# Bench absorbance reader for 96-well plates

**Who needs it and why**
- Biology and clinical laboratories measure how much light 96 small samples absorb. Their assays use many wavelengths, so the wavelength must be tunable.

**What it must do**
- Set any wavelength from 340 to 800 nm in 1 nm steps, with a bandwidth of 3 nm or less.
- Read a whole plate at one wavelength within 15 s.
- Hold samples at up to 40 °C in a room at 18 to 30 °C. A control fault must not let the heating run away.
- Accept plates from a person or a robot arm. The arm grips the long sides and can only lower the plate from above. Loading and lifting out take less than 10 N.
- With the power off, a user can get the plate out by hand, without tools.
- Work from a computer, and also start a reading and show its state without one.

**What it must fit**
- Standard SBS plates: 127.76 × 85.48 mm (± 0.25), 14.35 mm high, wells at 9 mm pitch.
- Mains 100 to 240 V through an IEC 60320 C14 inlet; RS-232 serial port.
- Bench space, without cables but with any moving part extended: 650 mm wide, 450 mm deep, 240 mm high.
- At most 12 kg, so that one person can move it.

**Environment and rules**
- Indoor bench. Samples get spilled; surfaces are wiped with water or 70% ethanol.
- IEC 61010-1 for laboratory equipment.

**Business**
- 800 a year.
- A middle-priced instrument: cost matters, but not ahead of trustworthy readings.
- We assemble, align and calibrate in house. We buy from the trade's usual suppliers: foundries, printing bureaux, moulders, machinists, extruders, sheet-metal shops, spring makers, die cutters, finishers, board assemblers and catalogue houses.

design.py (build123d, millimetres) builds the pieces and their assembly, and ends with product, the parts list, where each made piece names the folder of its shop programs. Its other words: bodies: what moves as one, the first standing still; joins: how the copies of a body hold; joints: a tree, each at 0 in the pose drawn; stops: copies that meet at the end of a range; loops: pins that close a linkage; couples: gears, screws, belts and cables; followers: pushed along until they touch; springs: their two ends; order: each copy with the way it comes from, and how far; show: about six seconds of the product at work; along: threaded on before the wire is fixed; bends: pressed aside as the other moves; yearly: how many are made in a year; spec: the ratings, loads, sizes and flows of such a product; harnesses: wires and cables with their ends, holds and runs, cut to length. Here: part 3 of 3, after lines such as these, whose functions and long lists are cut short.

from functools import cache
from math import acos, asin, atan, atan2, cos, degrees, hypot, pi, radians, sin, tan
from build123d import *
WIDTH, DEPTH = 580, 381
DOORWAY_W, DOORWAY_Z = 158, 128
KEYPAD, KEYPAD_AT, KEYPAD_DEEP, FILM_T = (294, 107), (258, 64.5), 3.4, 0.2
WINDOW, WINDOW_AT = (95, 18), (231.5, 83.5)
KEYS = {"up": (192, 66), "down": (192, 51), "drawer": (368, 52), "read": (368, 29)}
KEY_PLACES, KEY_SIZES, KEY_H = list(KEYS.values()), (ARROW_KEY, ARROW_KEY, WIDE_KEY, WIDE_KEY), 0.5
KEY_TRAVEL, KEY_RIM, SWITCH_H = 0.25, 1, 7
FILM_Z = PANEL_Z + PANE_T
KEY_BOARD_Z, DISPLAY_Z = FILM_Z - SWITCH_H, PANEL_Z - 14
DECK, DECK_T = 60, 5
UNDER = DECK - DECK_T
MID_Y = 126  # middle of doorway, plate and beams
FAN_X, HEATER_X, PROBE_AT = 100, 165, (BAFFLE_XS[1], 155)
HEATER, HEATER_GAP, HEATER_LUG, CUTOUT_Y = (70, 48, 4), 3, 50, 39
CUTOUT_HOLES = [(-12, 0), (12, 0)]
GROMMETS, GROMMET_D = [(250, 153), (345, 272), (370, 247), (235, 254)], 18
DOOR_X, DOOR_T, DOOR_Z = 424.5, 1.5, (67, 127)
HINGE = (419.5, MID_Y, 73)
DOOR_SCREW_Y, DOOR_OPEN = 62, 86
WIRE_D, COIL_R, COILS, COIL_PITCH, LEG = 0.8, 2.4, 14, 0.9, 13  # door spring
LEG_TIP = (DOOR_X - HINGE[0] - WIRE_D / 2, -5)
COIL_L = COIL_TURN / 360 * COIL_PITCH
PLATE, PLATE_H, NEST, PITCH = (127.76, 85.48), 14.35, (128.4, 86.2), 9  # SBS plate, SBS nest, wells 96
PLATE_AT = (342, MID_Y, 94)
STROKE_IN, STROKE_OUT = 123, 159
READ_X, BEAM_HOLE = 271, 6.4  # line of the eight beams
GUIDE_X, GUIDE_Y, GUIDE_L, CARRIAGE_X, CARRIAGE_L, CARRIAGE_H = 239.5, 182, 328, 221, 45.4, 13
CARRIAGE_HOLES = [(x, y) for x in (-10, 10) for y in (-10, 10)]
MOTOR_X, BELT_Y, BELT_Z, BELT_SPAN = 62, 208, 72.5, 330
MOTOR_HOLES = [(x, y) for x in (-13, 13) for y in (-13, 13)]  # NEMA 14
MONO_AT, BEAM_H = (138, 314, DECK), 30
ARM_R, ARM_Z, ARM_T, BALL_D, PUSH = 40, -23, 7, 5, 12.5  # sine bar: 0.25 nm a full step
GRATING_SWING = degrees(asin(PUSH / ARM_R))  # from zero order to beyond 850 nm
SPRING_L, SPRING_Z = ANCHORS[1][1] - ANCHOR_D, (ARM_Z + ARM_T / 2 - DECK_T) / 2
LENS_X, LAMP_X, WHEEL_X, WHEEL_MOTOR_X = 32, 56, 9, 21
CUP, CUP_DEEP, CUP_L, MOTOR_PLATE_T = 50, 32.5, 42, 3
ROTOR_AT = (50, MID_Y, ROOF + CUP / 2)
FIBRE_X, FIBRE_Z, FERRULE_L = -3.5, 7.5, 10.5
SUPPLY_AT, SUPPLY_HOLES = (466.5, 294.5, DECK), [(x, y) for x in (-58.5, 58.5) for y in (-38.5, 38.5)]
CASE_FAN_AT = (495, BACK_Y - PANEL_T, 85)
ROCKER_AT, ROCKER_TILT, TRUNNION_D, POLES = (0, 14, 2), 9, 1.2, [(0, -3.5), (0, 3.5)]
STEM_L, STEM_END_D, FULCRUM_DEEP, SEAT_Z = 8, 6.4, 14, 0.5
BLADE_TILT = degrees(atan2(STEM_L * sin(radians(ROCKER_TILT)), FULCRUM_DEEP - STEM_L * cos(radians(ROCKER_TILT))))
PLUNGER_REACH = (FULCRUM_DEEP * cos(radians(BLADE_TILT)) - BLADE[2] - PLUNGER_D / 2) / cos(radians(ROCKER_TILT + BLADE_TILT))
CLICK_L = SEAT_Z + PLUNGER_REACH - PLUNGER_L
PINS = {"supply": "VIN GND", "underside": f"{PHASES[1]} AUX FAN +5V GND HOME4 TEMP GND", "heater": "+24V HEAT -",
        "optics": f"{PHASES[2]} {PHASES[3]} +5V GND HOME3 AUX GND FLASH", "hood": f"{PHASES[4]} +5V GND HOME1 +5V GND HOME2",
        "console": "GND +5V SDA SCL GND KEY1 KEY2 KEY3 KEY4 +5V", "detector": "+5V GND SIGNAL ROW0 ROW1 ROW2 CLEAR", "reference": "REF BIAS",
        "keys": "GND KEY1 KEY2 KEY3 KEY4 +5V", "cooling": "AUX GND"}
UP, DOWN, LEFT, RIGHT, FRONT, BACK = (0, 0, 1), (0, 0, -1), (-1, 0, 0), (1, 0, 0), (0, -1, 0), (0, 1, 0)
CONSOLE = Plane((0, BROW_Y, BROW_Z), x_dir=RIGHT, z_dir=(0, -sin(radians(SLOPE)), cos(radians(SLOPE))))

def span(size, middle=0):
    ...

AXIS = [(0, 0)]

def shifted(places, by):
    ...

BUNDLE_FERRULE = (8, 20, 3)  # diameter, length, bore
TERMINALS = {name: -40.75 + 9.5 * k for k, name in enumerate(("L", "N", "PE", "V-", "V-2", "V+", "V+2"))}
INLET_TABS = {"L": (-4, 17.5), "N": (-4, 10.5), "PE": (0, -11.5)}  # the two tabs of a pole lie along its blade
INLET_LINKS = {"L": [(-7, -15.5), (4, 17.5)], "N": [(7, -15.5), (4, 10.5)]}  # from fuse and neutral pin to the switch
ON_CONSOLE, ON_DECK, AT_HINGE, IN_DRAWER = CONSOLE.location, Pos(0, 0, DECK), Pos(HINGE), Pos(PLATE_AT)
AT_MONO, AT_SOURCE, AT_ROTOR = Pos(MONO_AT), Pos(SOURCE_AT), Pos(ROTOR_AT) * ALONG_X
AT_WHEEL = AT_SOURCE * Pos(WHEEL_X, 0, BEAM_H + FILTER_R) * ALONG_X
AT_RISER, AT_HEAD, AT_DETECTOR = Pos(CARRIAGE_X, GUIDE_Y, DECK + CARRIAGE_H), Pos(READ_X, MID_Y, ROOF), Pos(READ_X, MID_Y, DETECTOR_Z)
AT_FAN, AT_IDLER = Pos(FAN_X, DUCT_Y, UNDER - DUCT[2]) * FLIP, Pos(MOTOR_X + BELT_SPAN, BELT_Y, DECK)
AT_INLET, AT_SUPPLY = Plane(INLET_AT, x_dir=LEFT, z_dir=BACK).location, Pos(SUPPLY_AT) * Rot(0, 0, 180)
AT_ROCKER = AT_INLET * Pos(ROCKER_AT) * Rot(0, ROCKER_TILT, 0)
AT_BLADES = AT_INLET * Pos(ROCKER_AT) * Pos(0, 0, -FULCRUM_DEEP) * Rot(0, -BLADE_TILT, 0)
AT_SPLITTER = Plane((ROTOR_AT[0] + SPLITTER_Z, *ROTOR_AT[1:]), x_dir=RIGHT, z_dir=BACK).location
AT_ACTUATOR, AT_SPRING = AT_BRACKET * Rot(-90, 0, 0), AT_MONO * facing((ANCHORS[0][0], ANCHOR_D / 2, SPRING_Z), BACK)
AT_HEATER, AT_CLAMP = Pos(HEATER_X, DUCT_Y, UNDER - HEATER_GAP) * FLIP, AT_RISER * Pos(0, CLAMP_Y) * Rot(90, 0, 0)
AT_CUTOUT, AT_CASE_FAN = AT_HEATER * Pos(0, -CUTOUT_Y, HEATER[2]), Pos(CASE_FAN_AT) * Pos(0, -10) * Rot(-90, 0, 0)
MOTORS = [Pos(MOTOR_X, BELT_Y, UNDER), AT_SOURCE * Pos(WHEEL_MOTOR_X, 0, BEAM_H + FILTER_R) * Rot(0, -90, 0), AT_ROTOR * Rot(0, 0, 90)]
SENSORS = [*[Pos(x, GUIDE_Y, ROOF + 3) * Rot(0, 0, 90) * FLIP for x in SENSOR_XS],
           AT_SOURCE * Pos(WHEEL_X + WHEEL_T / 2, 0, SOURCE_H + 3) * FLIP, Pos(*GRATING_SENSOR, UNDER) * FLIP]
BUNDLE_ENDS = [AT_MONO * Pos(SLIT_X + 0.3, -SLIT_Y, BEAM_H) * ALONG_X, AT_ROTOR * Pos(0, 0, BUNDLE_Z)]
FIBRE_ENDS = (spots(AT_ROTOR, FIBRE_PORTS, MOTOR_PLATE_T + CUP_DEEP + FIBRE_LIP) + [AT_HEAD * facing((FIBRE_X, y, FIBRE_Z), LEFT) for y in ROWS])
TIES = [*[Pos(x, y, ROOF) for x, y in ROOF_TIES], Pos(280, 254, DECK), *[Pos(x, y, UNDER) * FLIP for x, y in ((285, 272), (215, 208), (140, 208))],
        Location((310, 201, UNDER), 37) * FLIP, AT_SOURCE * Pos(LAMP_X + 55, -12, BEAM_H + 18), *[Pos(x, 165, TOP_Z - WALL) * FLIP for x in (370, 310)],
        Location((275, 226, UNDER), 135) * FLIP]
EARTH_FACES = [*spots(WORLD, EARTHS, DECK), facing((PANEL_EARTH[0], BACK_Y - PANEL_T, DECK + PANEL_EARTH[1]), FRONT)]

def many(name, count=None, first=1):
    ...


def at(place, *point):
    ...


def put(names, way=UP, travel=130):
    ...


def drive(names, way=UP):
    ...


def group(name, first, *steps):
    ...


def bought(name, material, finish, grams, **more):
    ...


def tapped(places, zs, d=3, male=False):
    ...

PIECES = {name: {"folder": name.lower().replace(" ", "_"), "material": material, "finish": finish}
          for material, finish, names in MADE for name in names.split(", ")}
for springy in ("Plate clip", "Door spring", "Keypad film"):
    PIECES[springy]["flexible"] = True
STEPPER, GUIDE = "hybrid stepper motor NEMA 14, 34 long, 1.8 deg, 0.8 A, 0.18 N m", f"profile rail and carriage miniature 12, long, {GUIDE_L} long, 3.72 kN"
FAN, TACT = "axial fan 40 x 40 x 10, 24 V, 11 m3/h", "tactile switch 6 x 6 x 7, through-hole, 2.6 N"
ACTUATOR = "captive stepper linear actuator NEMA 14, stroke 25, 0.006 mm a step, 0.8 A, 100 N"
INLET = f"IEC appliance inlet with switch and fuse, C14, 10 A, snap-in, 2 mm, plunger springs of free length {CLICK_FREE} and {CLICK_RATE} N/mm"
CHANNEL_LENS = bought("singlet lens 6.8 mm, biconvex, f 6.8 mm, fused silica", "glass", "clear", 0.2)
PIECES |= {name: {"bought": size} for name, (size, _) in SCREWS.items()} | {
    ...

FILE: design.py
    "Spring anchor": bought("spring anchor post with M3 stud", "stainless steel", "stainless steel", 1.2, threads=tapped(AXIS, (0, -5), male=True)),
    "Spring washer": bought("spring lock washer DIN 7980 for M3", "spring steel", "zinc steel", 0.1),
    "Lock washer": bought("serrated lock washer DIN 6798 A for M4", "spring steel", "zinc steel", 0.2),
    "Foot": bought("low rubber foot 20 x 6 with washer, 9 kg", "rubber", "black rubber", 3.4),
    "Grommet": bought("rubber grommet for an 18 mm hole, bore 12, 5 mm panel", "rubber", "black rubber", 2),
    "Tie mount": bought("adhesive cable tie mount 12.5 x 12.5", "PA6", "white plastic", 0.3),
    "Display": bought("lit character LCD module 2002, 20 x 2, 116 x 37, I2C, 5 V", "glass", "#7fb61e plastic", 55),
    "Key switch": bought(TACT, "PA6", "black plastic", 0.25), "Switch button": bought(TACT, "POM", "grey plastic", 0.04),
    "Fan": bought(FAN, "PBT", "black plastic", 10), "Fan rotor": bought(FAN, "PBT", "dark grey plastic", 7),
    "Heater": bought("finned resistance air heater 24 V 100 W", "aluminium", "aluminium", 70, threads=tapped(shifted(CUTOUT_HOLES, (0, -CUTOUT_Y)), (HEATER[2], 0))),

    "Thermostat": bought("bimetal disc thermostat, 90 C, opens when hot, reset by hand, 10 A, as cut-out", "phenolic", "black plastic", 6),
    "Thermistor": bought("NTC thermistor air probe 10k, M4 stud", "stainless steel", "stainless steel", 2, threads=tapped(AXIS, (0, -7), 4, True)),
    "Microplate": bought("microplate, 96 flat wells, SBS", "PS", "clear", 45, prop=True),
    "Guide rail": bought(GUIDE, "bearing steel", "ground steel", 212),
    "Carriage": bought(GUIDE, "bearing steel", "ground steel", 54, threads=tapped(CARRIAGE_HOLES, (CARRIAGE_H, CARRIAGE_H - 3.5))),
    "Motor": bought(STEPPER, "laminated steel", "dark grey paint", 166, threads=tapped(MOTOR_HOLES, (0, -4))),
    "Motor shaft": bought(STEPPER, "stainless steel 303", "ground steel", 4),
    "Actuator": bought(ACTUATOR, "laminated steel", "dark grey paint", 165, threads=tapped(MOTOR_HOLES, (0, -4))),
    "Actuator rod": bought(ACTUATOR, "stainless steel", "ground steel", 12),
    "Drive pulley": bought("timing pulley GT2, 20 teeth, 6 mm belt, bore 5", "aluminium 6061", "aluminium", 6,
                           threads=[{"male": False, "d": 3, "pitch": 0.5, "from": [0, 2.5, 3.5], "to": [0, 8, 3.5]}]),
    "Idler": bought("idler pulley GT2, 20 teeth, 6 mm belt, on ball bearings, bore 5", "aluminium 6061", "aluminium", 4),
    "Drawer belt": bought("timing belt round-tooth 2 mm, 6 wide, endless, 700 long, 350 teeth", "rubber", "black rubber", 5, flexible=True),
    "Home sensor": bought("slotted optical sensor with leads, gap 5 mm, 5 V", "PC", "black plastic", 2),
    "Flash lamp": bought("xenon flash lamp module with its supply, 24 V 5 W", "aluminium", "aluminium", 280),
    "Source lens": bought("singlet lens 12.7 mm, plano-convex, f 16 mm, fused silica", "glass", "clear", 1),
    "Order filter": bought("order-sorting optical filter 12.5 x 2, one of a set of seven bands", "glass", "clear", 0.6),
    "Concave mirror": bought("concave mirror 60 x 25, f 100 mm, aluminised", "glass", "chrome", 25),
    "Grating": bought("plane diffraction grating 30 x 25 x 6, 1200 lines a mm", "glass", "chrome", 11),
    "Rotor mirror": bought("front-surface mirror 10 x 10 x 1", "glass", "chrome", 0.3),
    "Fold mirror": bought("front-surface mirror 76 x 12 x 2", "glass", "chrome", 4.5),
    "Beam splitter": bought("sapphire window 5.5 x 0.5", "sapphire", "clear", 0.05),
    "Lens window": bought("optical window 76 x 12 x 1, fused silica", "glass", "clear", 2),
    "Rotor lens": CHANNEL_LENS, "Upper lens": CHANNEL_LENS, "Lower lens": CHANNEL_LENS,
    "Reference lens": bought("singlet lens 6 mm, biconvex, f 6.8 mm, fused silica", "glass", "clear", 0.1),
    "Reference photodiode": bought("silicon photodiode in a 6 mm can, with leads", "steel", "nickel", 0.6),
    "Bundle ferrule": bought("end ferrule 8 x 20 of a quartz fibre bundle, polished", "stainless steel", "stainless steel", 6.5),
    "Fibre ferrule": bought("fibre ferrule 2.5 x 10.5 for 1 mm fibre, polished", "stainless steel", "stainless steel", 0.4),
    "Power supply": bought("enclosed power supply 24 V 150 W, 6.5 A, 159 x 97 x 30", "aluminium", "aluminium", 480, threads=tapped(SUPPLY_HOLES, (0, 3.5))),
    "Mains inlet": bought(INLET, "PA6", "black plastic", 27), "Rocker": bought(INLET, "PC", "red plastic", 1.8),
    "Rocker spring": bought(INLET, "spring steel", "zinc steel", 0.04), "Plunger": bought(INLET, "PA6", "white plastic", 0.04),
    "Contact blade": bought(INLET, "brass", "silver", 0.6),
}

NORMAL, BEHIND = tuple(CONSOLE.z_dir), tuple(-CONSOLE.z_dir)
KEY_CAPS = many("Arrow key", 2) + many("Wide key", 2)
CLICK_SPRINGS, PLUNGERS, BLADES = (many(name, len(POLES)) for name in ("Rocker spring", "Plunger", "Contact blade"))
CLICKING = [list(pair) for pair in zip(PLUNGERS, BLADES)]
FEED = 40 / 360  # mm a degree of the drawer motor
JOINS = {
    # inserts are set with heat; studs, standoffs and nuts clinch into their sheet
    "press": [(many("Insert", 5), "Cover-1"), (many("Panel stud", 4) + many("Key standoff", 4) + many("Display standoff", 4), "Panel plate-1"),
              (many("Clinch nut", 4), "Duct-1"), (["Drawer stop-1"] + many("Dowel", 6), "Chassis-1"), (many("Dowel", 2, 7), "Riser-1"),
              (["Dowel-9"], "End wall-1"), (["Dowel-10"], "Door frame-1"), (many("Dowel", 2, 11), "Hood-1")],
    "snap": [(["Filter cover-1"], "Base-1"), (["Mains inlet-1"], "Rear panel-1")],
    "solder": [(many("Key switch", 4), "Key board-1")],
    "glue": [(["Panel plate-1", "Keypad film-1"], "Display window-1"), (KEY_CAPS, "Keypad film-1"), (["Door seal-1"], "Door frame-1"),
             (many("Drawer runner", 2), "Drawer-1"), (["Arm ball-1"], "Grating arm-1"),
             (["Roof insulation-1"] + many("Side insulation", 2) + many("Tie mount", 3), "Hood-1"), (many("Tie mount", 5, 4) + ["Tie mount-12"], "Chassis-1"),
             (["Tie mount-9"], "Flash lamp-1"), (many("Tie mount", 2, 10), "Cover-1"),
             (["Source lens-1"], "Source block-1"), (many("Order filter", 7), "Filter wheel-1"), (["Grating-1"], "Grating spindle-1"),
             (many("Slit", 2) + ["Bundle ferrule-1"], "Monochromator housing-1"), (["Concave mirror-1"], "Mirror mount-1"),
             (many("Rotor mirror", 2) + ["Rotor lens-1"], "Rotor-1"), (["Beam splitter-1"], "Splitter post-1"),
             (many("Fibre ferrule", 8) + ["Reference lens-1", "Reference photodiode-1"], "Distributor cup-1"),
             (many("Fibre ferrule", 8, 9) + many("Upper lens", 8) + ["Fold mirror-1"], "Read head-1"), (many("Lower lens", 8) + ["Lens window-1"], "Lens bar-1"),
             (many("Bearing outer ring", 2), "Monochromator housing-1"), (many("Bearing inner ring", 2), "Grating spindle-1"), (["Fan gasket-1"], "Base-1")],
    "rests": [(["Air filter-1"], "Filter cover-1")],
}


def motor(k, way):
    return put([f"Motor-{k}", f"Motor shaft-{k}"], way, 60)


def joint(name, kind, where, axis, limits=None, on="frame", **more):
    return {"name": name, "type": kind, "on": on, "moves": name, "at": list(where), "axis": list(axis), **({"range": limits} if limits else {}), **more}


# The endless belt is looped round its two loose pulleys, and goes on with them while the motor is slack
ORDER = [
    {"put": ["Chassis-1"]}, put(["Drawer stop-1"] + many("Dowel", 4, 3)), put(many("Grommet", len(GROMMETS))),
    put("Tie mount-4"), put(many("Tie mount", 4, 5) + ["Tie mount-12"], DOWN),
    # heating
    put(["Heater frame-1", "Thermistor-1"], DOWN), put("Heater-1", DOWN), drive("Heater screw", DOWN), put("Thermostat-1", DOWN), drive("Thermostat screw", DOWN),
    group("duct", "Duct-1", put(many("Clinch nut", 4)), put(["Fan-1", "Fan rotor-1"], DOWN), drive("Fan screw", DOWN)),
    put("@duct", DOWN), drive("Duct screw", DOWN), put(many("Baffle", 2) + ["Outlet shield-1"]), drive("Baffle screw"),
    # detector
    group("detector", "Lens bar-1", put(many("Lower lens", 8)), put("Lens window-1"), put("Detector board-1", DOWN), drive(many("Board screw", 2, 5), DOWN)),
    put("@detector"), drive("Bar screw", DOWN),
    # drawer and its drive
    put(["Guide rail-1", "Carriage-1"]), drive("Rail screw"), motor(1, DOWN), drive(many("Motor screw", 4)), put("Idler post-1"),
    {"group": "belt", "steps": [{"put": ["Drive pulley-1", "Idler-1"]}, {"put": ["Drawer belt-1"], "in_place": "wound"}]},
    put("@belt"), drive("Set screw-1", BACK), put("Washer-5"), drive("Idler screw"),
    group("riser", "Riser-1", put(many("Dowel", 2, 7))), group("drawer", "Drawer-1", put(many("Drawer runner", 2), DOWN)),
    put("@riser"), put("@drawer"), put("Drawer flag-1"), drive("Drawer screw"),
    {"put": ["Belt clamp-1"], "path": [[0, 2, 0], [0, 0, 60]]}, drive("Clamp screw", BACK),
    put(many("Plate clip", 2)), drive("Clip screw"), put("Microplate-1"),  # the user lays the plate in later, with the drawer out
    # chamber
    group("door", "Door frame-1", put("Dowel-10"), put("Door seal-1", RIGHT), put("Door spring-1", RIGHT), put("Hinge pin-1", FRONT),
          put("Door knuckle-1", BACK), put("Door knuckle-2", FRONT), put("Door-1", RIGHT), drive("Door screw", RIGHT)),
    group("end wall", "End wall-1", put("Dowel-9")),
    put("@door", RIGHT), put("@end wall"), put(many("Dowel", 2), DOWN), drive("Bulkhead screw", DOWN),
    group("rotor", "Rotor-1", put("Rotor lens-1", DOWN), put(many("Rotor mirror", 2), FRONT)),
    group("splitter", "Splitter post-1", put("Beam splitter-1", BACK)),
    group("cup", "Distributor cup-1", put("@splitter", FRONT), drive("Post screw", FRONT), put("Reference lens-1", BACK),
          put("Reference photodiode-1", BACK), put(many("Fibre ferrule", 8), RIGHT)),
    group("distributor", "Motor plate-1", motor(3, LEFT), drive("Rotor motor screw", RIGHT), put("@rotor", RIGHT), drive("Set screw-4"),
          put("@cup", RIGHT), drive("Motor plate screw", LEFT)),
    group("read head", "Read head-1", put(many("Upper lens", 8), DOWN), put("Fold mirror-1"), put(many("Fibre ferrule", 8, 9), LEFT)),
    group("hood", "Hood-1", put(many("Dowel", 2, 11)), put("Roof insulation-1"), put("Side insulation-1", FRONT), put("Side insulation-2", BACK),
          put("@distributor"), put("@read head"), drive("Roof screw", DOWN), put(many("Home sensor", 2) + many("Tie mount", 3)), drive(many("Sensor screw", 4))),
    put("@hood"), drive("Hood screw"),
    # monochromator and lamp
    put("Monochromator housing-1"), put(many("Housing screw"), UP, 60),
    *[put([f"Bearing outer ring-{k}", f"Bearing inner ring-{k}"]) for k in (1, 2)], put("Grating spindle-1"), put("Grating-1"),
    group("mirror", "Mirror mount-1", put("Concave mirror-1")), put("@mirror"), drive(many("Push screw", 3), LEFT), drive("Mount screw", LEFT),
    put(many("Slit", 2), RIGHT), put(many("Bundle ferrule", 2), RIGHT, 40), drive("Set screw-5"), put("Monochromator lid-1"), drive("Lid screw"),
    put(["Home sensor-4", "Spring anchor-2"], DOWN), drive(many("Sensor screw", 2, 7), DOWN),
    group("arm", "Grating arm-1", put("Arm ball-1", FRONT), put("Spring anchor-1")), put("@arm", DOWN), drive("Set screw-2", BACK),
    group("actuator", "Actuator bracket-1", put(["Actuator-1", "Actuator rod-1"], FRONT), drive("Actuator screw", BACK)),
    put("@actuator", DOWN), drive("Bracket screw", DOWN), put("Grating spring-1", LEFT, 20),
    group("wheel", "Filter wheel-1", put(many("Order filter", 7), RIGHT)),
    group("source", "Source block-1", put("Source lens-1", LEFT), motor(2, RIGHT), drive(many("Motor screw", 4, 5), LEFT), put("@wheel", LEFT),
          drive("Set screw-3", BACK), put("Home sensor-3"), drive(many("Sensor screw", 2, 5))),
    put("@source"), drive("Source screw", DOWN), put("Flash lamp-1"), put(many("Lamp screw"), UP, 60), put("Tie mount-9"),
    # electronics
    put("Power supply-1"), put(many("Spring washer", 4), DOWN), drive("Supply screw", DOWN), put(many("Board standoff", 4)),
    drive(many("Earth stud", 2), DOWN), put(many("Lock washer", 2)), drive(many("Earth nut", 2)),
    group("rear panel", "Rear panel-1", drive("Earth stud-3", BACK), drive("Lock washer-3", FRONT), drive("Earth nut-3", FRONT),
          put(["Fan-2", "Fan rotor-2"], FRONT), drive("Case fan screw", BACK), drive(many("Fan nut", 4), FRONT)),
    put("@rear panel"), drive("Rear panel screw"), put(["Mains inlet-1", "Rocker-1", *CLICK_SPRINGS, *PLUNGERS, *BLADES], BACK, 60),
    {"put": ["Main board-1"], "path": [[0, 0, 1.5], [0, -8, 0], [0, 0, 80]]}, drive(many("Board screw", 4)),
    # housing
    group("base", "Base-1", put(many("Foot", 4), DOWN), drive("Foot screw", DOWN), put("Air filter-1", DOWN), put("Filter cover-1", DOWN), put("Fan gasket-1")),
    put("@base", DOWN, 170), put(many("Chassis screw"), DOWN, 70),
    group("switches", "Key board-1", *[put([f"Key switch-{k}", f"Switch button-{k}"], NORMAL) for k in range(1, 5)]),
    group("console", "Panel plate-1", put(many("Panel stud", 4) + many("Key standoff", 4) + many("Display standoff", 4), NORMAL),
          put("Display window-1", NORMAL), put("Keypad film-1", NORMAL), put(KEY_CAPS, NORMAL),
          put("@switches", BEHIND), drive("Key board screw", BEHIND),
          put("Display-1", BEHIND), drive("Display screw", BEHIND)),
    group("cover", "Cover-1", put(many("Insert", 5), DOWN), put("@console", NORMAL), drive(many("Washer", 4), BEHIND), drive(many("Panel nut", 4), BEHIND),
          put(many("Tie mount", 2, 10), DOWN)),
    put("@cover", UP, 170), put(many("Cover screw"), DOWN, 180),
]


def lead(copy, where, out, by="lead", **more):
    return {"on": copy, "by": by, "at": list(where), "out": list(out), **more}


def plug(ref, board="Main board-1"):
    return {"board": board, "ref": ref}


def tie(k, high=7):
    return {"tie": f"Tie mount-{k}", "at": at(TIES[k - 1], 0, 0, high), "along": list(-Plane(TIES[k - 1]).x_dir)}


def terminal(name):
    return lead("Power supply-1", at(AT_SUPPLY, 70, TERMINALS[name], 17), LEFT, "ring M3.5", row=UP)


def earth(k, out, row):
    return lead(f"Earth stud-{k}", at(EARTH_FACES[k - 1], 0, 0, 0.8), out, "ring M4", row=row)


def wires(start, first, end, colours, amps, size="AWG26"):
    """Wires from neighbouring pins of a plug to the pins of one end."""
    nets = PINS[start].split()
    return [[nets[first + k - 1], f"{start}.{first + k}", f"{end}.{k + 1}", f"{size} {colour}", amps] for k, colour in enumerate(colours.split())]


def screened(kind, d, start, end, colours):
    cores = [[net, str(k), str(k), colour, 0.02] for k, (net, colour) in enumerate(zip(PINS[start].split(), colours.split()), 1)]
    return {"kind": kind, "d": d, "from": start, "to": end, "cores": cores}


def light_guide(name, ferrules, places, long, d, after, *way):
    ends = {end: lead(copy, at(place, 0, 0, long), Plane(place).z_dir, "mould") for end, copy, place in zip("ab", ferrules, places)}
    return {"name": name, "after": after, "ends": ends, "runs": [["a", *way, "b"]], "cables": [{"kind": "fibre", "d": d, "from": "a", "to": "b"}]}


WINDINGS, SENSING, EARTH_WIRE = "black green red blue", "brown blue black", "0.75 mm2 green-yellow"
HARNESSES = [
    {"name": "Mains", "after": "Mains inlet-1",
     "ends": {**{f"inlet {name}": lead("Mains inlet-1", at(AT_INLET, *tab, -26), FRONT, "spade 4.8") for name, tab in INLET_TABS.items()},
              "L": terminal("L"), "N": terminal("N"), "stud": earth(1, FRONT, UP)},
     "runs": [["inlet L", 85, (376, 312, 102), "L"], ["inlet N", 90, (362, 308, 100), "N"], ["inlet PE", 90, (352, 295, 80), "stud"]],
     "wires": [["L", "inlet L.1", "L.1", "0.75 mm2 brown", 1.5], ["N", "inlet N.1", "N.1", "0.75 mm2 blue", 1.5], ["PE", "inlet PE.1", "stud.1", EARTH_WIRE]]},
    {"name": "Bonding", "after": "Mains inlet-1", "ends": {"stud": earth(2, RIGHT, UP), "PE": terminal("PE"), "panel": earth(3, LEFT, FRONT)},
     "runs": [["PE", 58, "stud", 75, "panel"]], "wires": [["PE", "stud.1", f"{end}.1", EARTH_WIRE] for end in ("PE", "panel")]},
    *[{"name": f"Link {name}", "after": "Mains inlet-1",
       "ends": {end: lead("Mains inlet-1", at(AT_INLET, *tab, -26), FRONT, "spade 4.8") for end, tab in zip(("inlet", "switch"), tabs)},
       "runs": [["inlet", 50, at(AT_INLET, 1.5 * tabs[0][0], -2.5, -54), "switch"]],
       "wires": [[f"{name} in", "inlet.1", "switch.1", f"0.75 mm2 {colour}", 1.5]]} for (name, tabs), colour in zip(INLET_LINKS.items(), ("brown", "blue"))],
    {"name": "Supply", "after": "Board screw-1", "ends": {"supply": plug("J1"), "plus": terminal("V+"), "minus": terminal("V-2")},
     "holds": {"fork": {"at": (380, 294, 112), "along": UP}},
     "runs": [["plus", 42, "fork"], ["minus", 42, "fork"], {"via": ["fork", 110, (402, 320, 152), "supply"], "cover": "twisted"}],
     "wires": wires("supply", 1, "plus", "red", 5.6, "AWG18") + wires("supply", 2, "minus", "black", 5.6, "AWG18")},
    {"name": "Cooling", "after": "Board screw-1", "ends": {"cooling": plug("J9"), "fan": lead("Fan-2", at(AT_CASE_FAN, 20, 0, 5), RIGHT)},
     "runs": [["cooling", 88, (528, 366, 135), (528, 368, 105), "fan"]], "wires": wires("cooling", 1, "fan", "red black", 0.05)},
    {"name": "Underside", "after": "Board screw-1",
     "ends": {"underside": plug("J2") | {"fitted_in_place": True}, "heater": plug("J3") | {"fitted_in_place": True},
              "motor": lead("Motor-1", at(MOTORS[0], 17.5, 0, -28), RIGHT), "fan": lead("Fan-1", at(AT_FAN, 10, -20, 5), BACK),
              "sensor": lead("Home sensor-4", at(SENSORS[3], 6.75, 0, 9.5), RIGHT, row=BACK), "element": lead("Heater-1", at(AT_HEATER, 0, -HEATER_LUG, 2), BACK, row=RIGHT),
              "cutout": lead("Thermostat-1", at(AT_CUTOUT, 0, 0, 13), DOWN, "flag 6.3", row=BACK, pitch=10, exit=RIGHT),
              "probe": lead("Thermistor-1", (*PROBE_AT, UNDER - 6), DOWN)},
     "holds": {"fork": {"at": (*GROMMETS[1], DECK + 35), "along": DOWN}, "rear": tie(5), "middle": tie(6), "left": tie(7, 6), "front": tie(12, 6)},
     "runs": [["underside", 125, (385, 274, 142), "fork"], ["heater", 130, (385, 260, 146), "fork"],
              {"via": ["fork", 120, (*GROMMETS[1], UNDER), (320, 272, 34), "rear"], "cover": "braid"},
              ["rear", 120, "sensor"], ["rear", 105, "middle", 80, "left", 70, "motor"], ["left", 95, "fan"],
              ["middle", 78, "element"], ["middle", 98, (200, 180, 25), "cutout"], ["rear", 60, "front", 125, (325, 185, 25), "probe"]],
     "wires": wires("underside", 1, "motor", WINDINGS, 0.8) + wires("underside", 5, "fan", "red black", 0.05) + wires("underside", 7, "sensor", SENSING, 0.02)
     + wires("underside", 10, "probe", "white black", 0.001)
     + [["+24V", "heater.1", "cutout.1", "AWG18 red", 4.2], ["CUTOUT", "cutout.2", "element.1", "AWG18 white", 4.2], ["HEAT", "heater.2", "element.2", "AWG18 white", 4.2]]},
    {"name": "Optics", "after": "Board screw-1",
     "ends": {"optics": plug("J4") | {"fitted_in_place": True},
              "grating": lead("Actuator-1", at(AT_ACTUATOR, 17.5, 0, -28), RIGHT, "JST PH 4", row=UP), "wheel": lead("Motor-2", at(MOTORS[1], 0, -17.5, -28), FRONT),
              "sensor": lead("Home sensor-3", at(SENSORS[2], 0, 3.5, 1.5), FRONT, row=RIGHT), "lamp": lead("Flash lamp-1", at(AT_SOURCE, LAMP_X + 98, -10, 40), RIGHT)},
     "holds": {"fork": {"at": (355, 308, 130), "along": LEFT}, "deck": tie(4, 6), "top": tie(9, 6)},
     "runs": [["optics", 85, "fork", 95, "top", 75, "wheel"], ["top", 130, (190, 308, 150), "sensor"], ["fork", 60, "lamp"],
              ["fork", 128, "deck", 104, (*GROMMETS[3], UNDER), "grating"]],
     "wires": wires("optics", 1, "grating", WINDINGS, 0.8) + wires("optics", 5, "wheel", WINDINGS, 0.8) + wires("optics", 9, "sensor", SENSING, 0.02)
     + wires("optics", 12, "lamp", "red black yellow", 0.3)},
    {"name": "Hood", "after": "Board screw-1",
     "ends": {"hood": plug("J5"), "reference": plug("J8"), "motor": lead("Motor-3", at(MOTORS[2], 17.5, 0, -28), BACK),
              **{name: lead(f"Home sensor-{k + 1}", SENSORS[k].position, UP) for k, name in enumerate(("in", "out"))},
              "diode": lead("Reference photodiode-1", at(AT_SPLITTER, 0, 0, CUP / 2 + 2), BACK)},
     "holds": {"fork": {"at": (425, 240, 138), "along": LEFT}, "left": tie(1), "middle": tie(2), "right": tie(3, 8)},
     "runs": [["hood", 40, "fork", 55, "right", 125, "middle", 125, "left", 150, "motor"], ["reference", 125, (500, 252, 138), "fork"],
              ["right", 55, "out"], ["middle", 65, "in"], ["left", 98, "diode"]],
     "wires": wires("hood", 1, "motor", WINDINGS, 0.8) + wires("hood", 5, "in", SENSING, 0.02) + wires("hood", 8, "out", SENSING, 0.02),
     "cables": [screened("coax", 1.8, "reference", "diode", "white black")]},
    {"name": "Detector", "after": "Tie mount-8",
     "ends": {"detector": plug("J7") | {"fitted_in_place": True, "after": "Board screw-1"}, "diodes": plug("J1", "Detector board-1")},
     "holds": {"under": tie(8)},
     "runs": [["detector", 325, (450, 250, 156), (*GROMMETS[2], 110), (*GROMMETS[2], UNDER), "under", 102, (*GROMMETS[0], UNDER), "diodes"]],
     "cables": [screened("7x0.08 screened cable", 4, "detector", "diodes", "red black white brown green yellow grey")]},
    {"name": "Console", "after": "Tie mount-10",
     "ends": {"console": plug("J6") | {"after": "@cover"}, "keys": plug("J1", "Key board-1"),
              "display": lead("Display-1", at(ON_CONSOLE * Pos(*WINDOW_AT, DISPLAY_Z), -8, 5.5, -5), RIGHT, "Dupont 4", row=tuple(CONSOLE.y_dir))},
     "holds": {"roof": tie(10, 6), "brow": tie(11, 6)},
     "runs": [{"via": ["console", 380, (505, 290, 150), (465, 325, 155), (410, 260, 165), "roof"], "cover": "braid"},
              ["roof", 135, "keys"], ["roof", 62, "brow", 125, "display"]],
     "wires": wires("console", 1, "display", "black red blue yellow", 0.12) + wires("console", 5, "keys", "black white grey violet green red", 0.01)},
    light_guide("Light guide", many("Bundle ferrule", 2), BUNDLE_ENDS, BUNDLE_FERRULE[1], 5, "Bundle ferrule-1", 300, (228, 255, 118), (205, 165, 152)),
    *[light_guide(f"Fibre {k}", (f"Fibre ferrule-{k}", f"Fibre ferrule-{k + 8}"), FIBRE_ENDS[k - 1::8], FERRULE_L, 1.8, "Roof screw-1", long)
      for k, long in enumerate((162.5, 161.5, 160.9, 160.7, 160.7, 160.9, 161.5, 162.5), 1)],  # polished to length: one gentle S, without slack
]


def act(name, joint_name, grip, where, by, curve, **more):
    return {"act": name, "joint": joint_name, "from": curve[0][0], "to": curve[-1][0], "grip": grip, "at": list(where), "hold": "Base-1",
            "by": by, "curve": curve, "source": "worked", **more}


def key_press(name):
    return act("key press", f"{name} key", KEY_CAPS[list(KEYS).index(name)], at(ON_CONSOLE, *KEYS[name], FILM_Z + FILM_T + KEY_H), ["dome of the bought switch"],
               [[0, 0], [0.15, 3], [0.22, 2], [KEY_TRAVEL, 3.2]])


CLIPPED = [[clip, "Microplate-1"] for clip in many("Plate clip", 2)]
RUBBING = [*CLIPPED, ["Drawer-1", "Microplate-1"]]  # each clip presses the plate against a datum wall: four faces, friction 0.25
PLATE_SIDE = at(IN_DRAWER, -10, -40.75, 10)
ACTS = [
    act("switch on", "rocker", "Rocker-1", at(AT_ROCKER, 7, 0, 2.9), [*CLICK_SPRINGS, *CLICKING],
        [[18, 5], [15, 4], [12, 2.7], [9, 1.2], [6, 0], [3, -1], [0, -1.6]]),
    key_press("up"), key_press("drawer"),
    act("plate in nest", "plate", "Microplate-1", PLATE_SIDE, RUBBING, [[25, -0.4], [3.5, -0.4], [3, 1.6], [2.6, 2.8], [1.9, 4.5], [1.2, 2.7], [0, 2.7]]),
    key_press("read"),
    act("plate out of nest", "plate", "Microplate-1", PLATE_SIDE, RUBBING, [[0, 4.7], [1.2, 4.7], [1.9, 0.6], [3.5, 0.4], [25, 0.4]]),
    act("open the flap by its nail groove", "door", "Door-1", (DOOR_X + DOOR_T, MID_Y - DOORWAY_W / 2 + 17, DOOR_Z[1] - 1), ["Door spring-1"],
        [[0, 0.3], [DOOR_OPEN, 0.7]]),
]

product = {
    "name": "Tunable absorbance microplate reader, 96-well",
    "yearly": 800,
    "pieces": PIECES,
    "bodies": {
        "frame": ["Base-1"],
        "drawer": ["Drawer-1", "Carriage-1", "Riser-1", "Belt clamp-1", "Drawer flag-1", *many("Plate clip", 2), *many("Clip screw"), *many("Clamp screw"), *many("Drawer screw"),
                   *many("Dowel", 2, 7), *many("Drawer runner", 2)],
        "plate": ["Microplate-1"],
        "door": ["Door-1", *many("Door knuckle", 2), *many("Door screw")],
        "drawer motor": ["Motor shaft-1", "Drive pulley-1", "Set screw-1"],
        "idler": ["Idler-1"],
        "actuator": ["Actuator rod-1"],
        "grating": ["Grating spindle-1", "Grating-1", "Grating arm-1", "Arm ball-1", "Spring anchor-1", "Set screw-2", *many("Bearing inner ring", 2)],
        "filter wheel": ["Motor shaft-2", "Filter wheel-1", "Set screw-3", *many("Order filter", 7)],
        "rotor": ["Motor shaft-3", "Rotor-1", "Set screw-4", "Rotor lens-1", *many("Rotor mirror", 2)],
        "fan": ["Fan rotor-1"],
        "case fan": ["Fan rotor-2"],
        "rocker": ["Rocker-1", *CLICK_SPRINGS],
        **{f"plunger {k}": [name] for k, name in enumerate(PLUNGERS, 1)},
        **{f"blade {k}": [name] for k, name in enumerate(BLADES, 1)},
        **{f"{name} key": [cap, f"Switch button-{k}"] for k, (name, cap) in enumerate(zip(KEYS, KEY_CAPS), 1)},
    },
    "joins": [[name, host, kind] for kind, pairs in JOINS.items() for names, host in pairs for name in names],
    "joints": [
        # the steppers keep their settings by holding current, not by friction
        joint("drawer motor", "hinge", (MOTOR_X, BELT_Y, BELT_Z), UP, [-STROKE_IN / FEED, STROKE_OUT / FEED]),
        joint("drawer", "slide", AT_RISER.position, RIGHT, [-STROKE_IN, STROKE_OUT]),
        joint("idler", "hinge", (MOTOR_X + BELT_SPAN, BELT_Y, BELT_Z), UP),
        joint("door", "hinge", HINGE, BACK, [0, DOOR_OPEN]),
        joint("plate", "slide", PLATE_AT, UP, [0, 25], "drawer", lifts_off=True, comes_out=True, after={"drawer motor": STROKE_OUT / FEED}),
        joint("actuator", "slide", AT_ACTUATOR.position, BACK, [-PUSH, PUSH], holds_by=["Actuator rod-1", "Actuator-1"]),
        joint("grating", "hinge", MONO_AT, UP, list(span(2 * GRATING_SWING))),
        joint("filter wheel", "hinge", AT_WHEEL.position, RIGHT, holds_by=["Motor shaft-2", "Motor-2"]),
        joint("rotor", "hinge", ROTOR_AT, RIGHT, holds_by=["Motor shaft-3", "Motor-3"]),  # finds its zero by the light in the first fibre
        joint("fan", "hinge", AT_FAN.position, UP),
        joint("case fan", "hinge", CASE_FAN_AT, BACK),
        joint("rocker", "hinge", AT_ROCKER.position, DOWN, [0, 2 * ROCKER_TILT], holds_by=CLICKING[0]),  # 0 is on
        *[joint(f"plunger {k}", "slide", at(AT_ROCKER, *pole, -PLUNGER_REACH), Plane(AT_ROCKER).z_dir, [0, 0.6], "rocker") for k, pole in enumerate(POLES, 1)],
        *[joint(f"blade {k}", "hinge", at(AT_BLADES, *pole, 0), UP, [0, 2 * BLADE_TILT]) for k, pole in enumerate(POLES, 1)],
        *[joint(f"{name} key", "slide", at(ON_CONSOLE, *place, 0), BEHIND, [0, KEY_TRAVEL], flexes="Keypad film-1") for name, place in KEYS.items()],
    ],
    "couples": [
        {"follows": "drawer", "drive": "drawer motor", "ratio": FEED, "between": ["Riser-1", "Drive pulley-1"], "belt": "Drawer belt-1"},
        {"follows": "idler", "drive": "drawer motor", "between": ["Idler-1", "Drive pulley-1"], "belt": "Drawer belt-1"},
    ],
    "loops": [{"between": [f"blade {k}", "rocker"], "type": "slot", "at": at(AT_ROCKER, *pole, -STEM_L), "axis": UP, "along": list(Plane(AT_BLADES).z_dir)}
              for k, pole in enumerate(POLES, 1)],
    "followers": [{"joint": "door", "between": ["Door-1", "Drawer runner-1"], "toward": -1},
                  {"joint": "grating", "between": ["Arm ball-1", "Actuator rod-1"], "toward": -1},
                  *[{"joint": f"plunger {k}", "between": pair, "toward": -1} for k, pair in enumerate(CLICKING, 1)]],
    "stops": [
        {"joint": "drawer", "at": -STROKE_IN, "between": ["Carriage-1", "Drawer stop-1"]},
        {"joint": "drawer", "at": STROKE_OUT, "between": ["Drawer-1", "Door frame-1"]},
        {"joint": "door", "at": 0, "between": ["Door-1", "Door seal-1"]},
        *[{"joint": f"blade {k}", "at": end, "between": [name, "Mains inlet-1"]} for k, name in enumerate(BLADES, 1) for end in (0, 2 * BLADE_TILT)],
    ],
    "springs": [{"copy": "Door spring-1", "from": ["frame", at(AT_HINGE, -LEG, -COIL_L / 2, COIL_R)],
                 "to": ["door", at(AT_HINGE, LEG_TIP[0], COIL_L / 2, LEG_TIP[1])]},
                {"copy": "Grating spring-1", "from": ["grating", at(AT_SPRING, 0, 0, 0)], "to": ["frame", at(AT_SPRING, 0, 0, SPRING_L)]},
                *[{"copy": name, "from": ["rocker", at(AT_ROCKER, *pole, SEAT_Z)], "to": [f"plunger {k}", at(AT_ROCKER, *pole, SEAT_Z - CLICK_L)]}
                  for k, (name, pole) in enumerate(zip(CLICK_SPRINGS, POLES), 1)]],
    "bends": CLIPPED,
    "order": ORDER,
    "harnesses": HARNESSES,
    "spec": {
        "size": [WIDTH, DEPTH, 210], "grams": 10500,
        "volts": 230, "watts": 150, "hot": {"Heater-1": 80},
        "mates": [["Drawer-1", "SBS nest"], ["Microplate-1", "SBS plate"], ["Microplate-1", "wells 96"],
                  *[[name, "pitch 9"] for name in ("Drawer-1", "Read head-1", "Lens bar-1")]],
        "wetted": ["Microplate-1"], "meets": ["water"], "range_c": [15, 45],
        "work": [{"drive": "drawer motor", "by": "motor", "out": "drawer", "travel": STROKE_IN + STROKE_OUT, "newtons": 5, "rated": 180},
                 {"drive": "actuator", "by": "motor", "out": "grating", "travel": 36, "newtons": 20, "rated": 100}],
        "acts": ACTS,
    },
    "show": [
        {"light": True, "seconds": 0.2},
        {"move": {"drawer key": KEY_TRAVEL}, "seconds": 0.2},
        {"move": {"drawer key": 0, "drawer motor": STROKE_OUT / FEED}, "seconds": 2},
        {"move": {"read key": KEY_TRAVEL, "actuator": -7.5, "filter wheel": 135}, "seconds": 1},
        {"move": {"read key": 0, "drawer motor": 0}, "seconds": 1.8},
        {"move": {"drawer motor": (READ_X - PLATE_AT[0] - 5.5 * PITCH) / FEED, "rotor": 12 * 360, "fan": 3600, "case fan": 3600}, "seconds": 1.5, "steady": True},
    ],
}
